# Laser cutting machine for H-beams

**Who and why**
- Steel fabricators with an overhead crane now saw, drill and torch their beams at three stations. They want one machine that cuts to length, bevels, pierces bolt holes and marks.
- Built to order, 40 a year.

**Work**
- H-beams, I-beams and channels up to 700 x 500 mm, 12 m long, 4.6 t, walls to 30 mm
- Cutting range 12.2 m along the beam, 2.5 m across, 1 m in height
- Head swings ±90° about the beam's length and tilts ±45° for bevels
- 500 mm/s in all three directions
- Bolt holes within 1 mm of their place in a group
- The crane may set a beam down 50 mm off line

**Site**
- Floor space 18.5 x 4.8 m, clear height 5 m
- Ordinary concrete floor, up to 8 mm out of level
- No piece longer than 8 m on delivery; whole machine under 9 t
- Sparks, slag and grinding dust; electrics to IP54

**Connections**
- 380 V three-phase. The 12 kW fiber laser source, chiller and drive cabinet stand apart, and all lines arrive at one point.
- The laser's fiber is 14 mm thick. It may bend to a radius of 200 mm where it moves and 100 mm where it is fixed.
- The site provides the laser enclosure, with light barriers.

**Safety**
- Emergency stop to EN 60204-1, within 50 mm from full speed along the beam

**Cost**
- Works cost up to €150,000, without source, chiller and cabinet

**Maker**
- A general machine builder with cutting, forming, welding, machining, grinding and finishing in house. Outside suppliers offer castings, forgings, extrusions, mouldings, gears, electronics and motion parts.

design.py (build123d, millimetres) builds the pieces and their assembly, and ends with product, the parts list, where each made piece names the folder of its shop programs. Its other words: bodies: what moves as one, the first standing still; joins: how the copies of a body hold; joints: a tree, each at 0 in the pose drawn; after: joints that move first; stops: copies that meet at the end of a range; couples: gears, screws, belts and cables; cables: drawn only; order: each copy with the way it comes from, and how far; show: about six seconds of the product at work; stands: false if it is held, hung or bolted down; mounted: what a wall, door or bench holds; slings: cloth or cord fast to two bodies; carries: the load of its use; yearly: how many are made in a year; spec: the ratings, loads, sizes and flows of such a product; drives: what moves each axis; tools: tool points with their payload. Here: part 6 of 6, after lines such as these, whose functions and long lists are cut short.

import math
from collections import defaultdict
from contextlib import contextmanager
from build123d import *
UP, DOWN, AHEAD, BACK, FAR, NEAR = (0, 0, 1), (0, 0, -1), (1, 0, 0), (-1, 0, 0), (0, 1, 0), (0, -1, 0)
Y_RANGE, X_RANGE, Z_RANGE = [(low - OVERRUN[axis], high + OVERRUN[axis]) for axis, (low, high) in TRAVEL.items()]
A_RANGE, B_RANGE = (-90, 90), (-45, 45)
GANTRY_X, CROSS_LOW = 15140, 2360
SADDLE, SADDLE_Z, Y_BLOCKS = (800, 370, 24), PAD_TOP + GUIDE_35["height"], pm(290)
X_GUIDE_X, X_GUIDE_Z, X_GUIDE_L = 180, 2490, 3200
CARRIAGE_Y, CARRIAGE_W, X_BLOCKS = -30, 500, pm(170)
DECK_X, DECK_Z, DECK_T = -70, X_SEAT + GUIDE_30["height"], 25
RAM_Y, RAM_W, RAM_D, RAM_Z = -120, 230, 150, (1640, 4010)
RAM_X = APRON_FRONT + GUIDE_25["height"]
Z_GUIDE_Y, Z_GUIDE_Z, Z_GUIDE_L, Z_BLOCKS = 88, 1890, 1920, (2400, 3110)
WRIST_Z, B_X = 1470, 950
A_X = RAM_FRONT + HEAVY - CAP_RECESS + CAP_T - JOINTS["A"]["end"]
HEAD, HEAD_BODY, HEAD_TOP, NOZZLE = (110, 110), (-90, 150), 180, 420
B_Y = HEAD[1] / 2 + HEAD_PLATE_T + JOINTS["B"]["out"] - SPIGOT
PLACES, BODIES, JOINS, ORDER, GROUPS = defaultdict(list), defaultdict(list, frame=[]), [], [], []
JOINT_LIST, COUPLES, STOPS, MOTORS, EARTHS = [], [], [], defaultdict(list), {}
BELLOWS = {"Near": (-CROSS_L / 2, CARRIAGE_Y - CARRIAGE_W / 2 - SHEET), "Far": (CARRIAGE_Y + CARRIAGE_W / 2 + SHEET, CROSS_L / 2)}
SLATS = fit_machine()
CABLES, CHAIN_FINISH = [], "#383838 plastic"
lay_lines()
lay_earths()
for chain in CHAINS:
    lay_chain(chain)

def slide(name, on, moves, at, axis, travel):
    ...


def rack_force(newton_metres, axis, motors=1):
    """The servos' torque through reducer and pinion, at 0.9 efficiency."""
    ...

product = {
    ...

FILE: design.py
    "joints": [  # the slides run from buffer to buffer; the control keeps them within TRAVEL
        {**slide("Y", "frame", "gantry", (GANTRY_X, 0, SADDLE_Z), AHEAD, Y_RANGE), "after": {"Z": 400}},  # the nozzle is lifted over the beam
        slide("X", "gantry", "carriage", (GANTRY_X + X_GUIDE_X, CARRIAGE_Y, DECK_Z), FAR, X_RANGE),
        slide("Z", "carriage", "ram", (GANTRY_X + RAM_X, RAM_Y, sum(Z_BLOCKS) / 2), UP, Z_RANGE),
        {"name": "A", "type": "hinge", "on": "ram", "moves": "arm", "at": [GANTRY_X + A_X, RAM_Y, WRIST_Z], "axis": list(AHEAD), "range": list(A_RANGE)},
        {"name": "B", "type": "hinge", "on": "arm", "moves": "head", "at": [GANTRY_X + B_X, RAM_Y + B_Y, WRIST_Z], "axis": list(NEAR), "range": list(B_RANGE)},
        *JOINT_LIST,
    ],
    "stops": STOPS,
    "couples": COUPLES,
    "drives": [
        {"joint": "Y", "by": MOTORS["Y"][0], "rated": rack_force(7.7, "Y", 2), "peak": rack_force(22, "Y", 2), "speed": 500, "brake": False},
        {"joint": "X", "by": MOTORS["X"][0], "rated": rack_force(4, "X"), "peak": rack_force(12, "X"), "speed": 500, "brake": False},
        # Ram and payload weigh 1,390 N. The cylinder, at 6 bar, takes 480 N of it; without air the servo holds it at 55% of its rating, and the brake three times over
        {"joint": "Z", "by": MOTORS["Z"][0], "rated": rack_force(6, "Z"), "peak": rack_force(18, "Z"), "speed": 500, "brake": True},
        {"joint": "A", "by": MOTORS["A"][0], "rated": 137, "peak": 333, "speed": 180, "brake": True},
        {"joint": "B", "by": MOTORS["B"][0], "rated": 67, "peak": 157, "speed": 180, "brake": True},
    ],
    "tools": [{"on": "Cutting head-1", "at": [GANTRY_X + B_X, RAM_Y, WRIST_Z - NOZZLE], "payload_kg": 3}],  # the hoses and the conduit; the head is drawn
    "slings": [[f"{name} bellows-1", "gantry", "carriage"] for name in BELLOWS],
    # Electrics. Cabinet, servo drives, laser source and chiller stand apart on 380 V three-phase; their lines end at the supply connector.
    #   560 V link, from the cabinet's six drives, one hybrid cable (power, brake, encoder) to each motor:
    #     near Y and far Y 2 kW, 18 A peak, 2.5 mm2; X 1 kW, 9 A, and Z 1.5 kW, 14 A, 1.5 mm2; A 9 A and B 6 A peak, 1 mm2.
    #     The brakes of Z, A and B take 24 V from their drives' brake outputs, and close without power.
    #   24 V 10 A, from the cabinet's fused supply through the control cable (2.5 mm2) and the fuses on the terminal rail:
    #     interface board 0.1 A; its inputs: two Y limit switches, and four X and Z switches through the sensor hub and the switches cable;
    #     its outputs: oxygen valve and air valve 0.33 A each, oil pump 1.25 A. Proportional valve 0.2 A, node 0.2 A, head (focus motor, height sensor) 4 A.
    #   EtherCAT, through the fieldbus cable to the node. It reads the board's six inputs and the pump's level switch, works the board's three outputs,
    #     sets the proportional valve (0 to 10 V, screened, in the valves cable), and takes the head's height and gives its focus through the head cable.
    #   Ethernet with 48 V, 8 W: one cable from the cabinet to the profiler.
    #   Earth: 6 mm2 from the connector to entry box, rail, gantry and the ten trestles; carriage, ram and arm have lugs of their own on the earth cores of the X, A and B cables.
    #   The stop buttons, on console and cabinet, and the light barriers of the site's laser enclosure open the cabinet's two-channel safety relay. It cuts the laser and shuts the gas at once;
    #     the drives brake at peak torque (Y in 23 mm) and lose their power 0.3 s later (stop category 1). If the mains fail, their relays short the windings over resistors.
    # Water: chiller to head and back, 8 mm. Oxygen and air: to the valves outside the near leg, then 12 mm to the head. Shop air, 7 bar: its own hose to the regulator and the balance cylinder.
    # Oil: from the pump to all twelve guide blocks and the four felt pinions.
    "cables": CABLES,
    "order": ORDER,
    "show": [
        {"move": {"Z": 400, "X": 120}, "seconds": 0.4},
        {"move": {"Y": -8400}, "seconds": 1.7},
        {"move": {"Z": 119}, "seconds": 0.4},
        {"move": {"X": 400}, "seconds": 0.4},
        {"move": {"X": 120, "B": 35}, "seconds": 0.4},
        {"move": {"Z": 46}, "seconds": 0.2},
        {"move": {"X": -100}, "seconds": 0.4},
        {"move": {"Z": 400, "B": 0}, "seconds": 0.4},
        {"move": {"X": 900, "A": -90}, "seconds": 0.7},
        {"move": {"Z": -480}, "seconds": 0.7},
        {"move": {"Z": 400, "B": -30}, "seconds": 0.6},
        {"move": {"X": 0, "A": 0, "B": 0, "Y": -6100}, "seconds": 0.8},
    ],
    "stands": False,
    # The pads' floor anchors belong to the foundation, and are left undrawn
    "mounted": [f"{pad}-{k + 1}" for pad in ("Rail floor pad", "Trestle floor pad") for k in range(len(PLACES[pad]))],
    "carries": [{"on": SLATS, "newtons": 45000}],
    "spec": {"grams": 8100000, "volts": 380, "ip": 54},
}
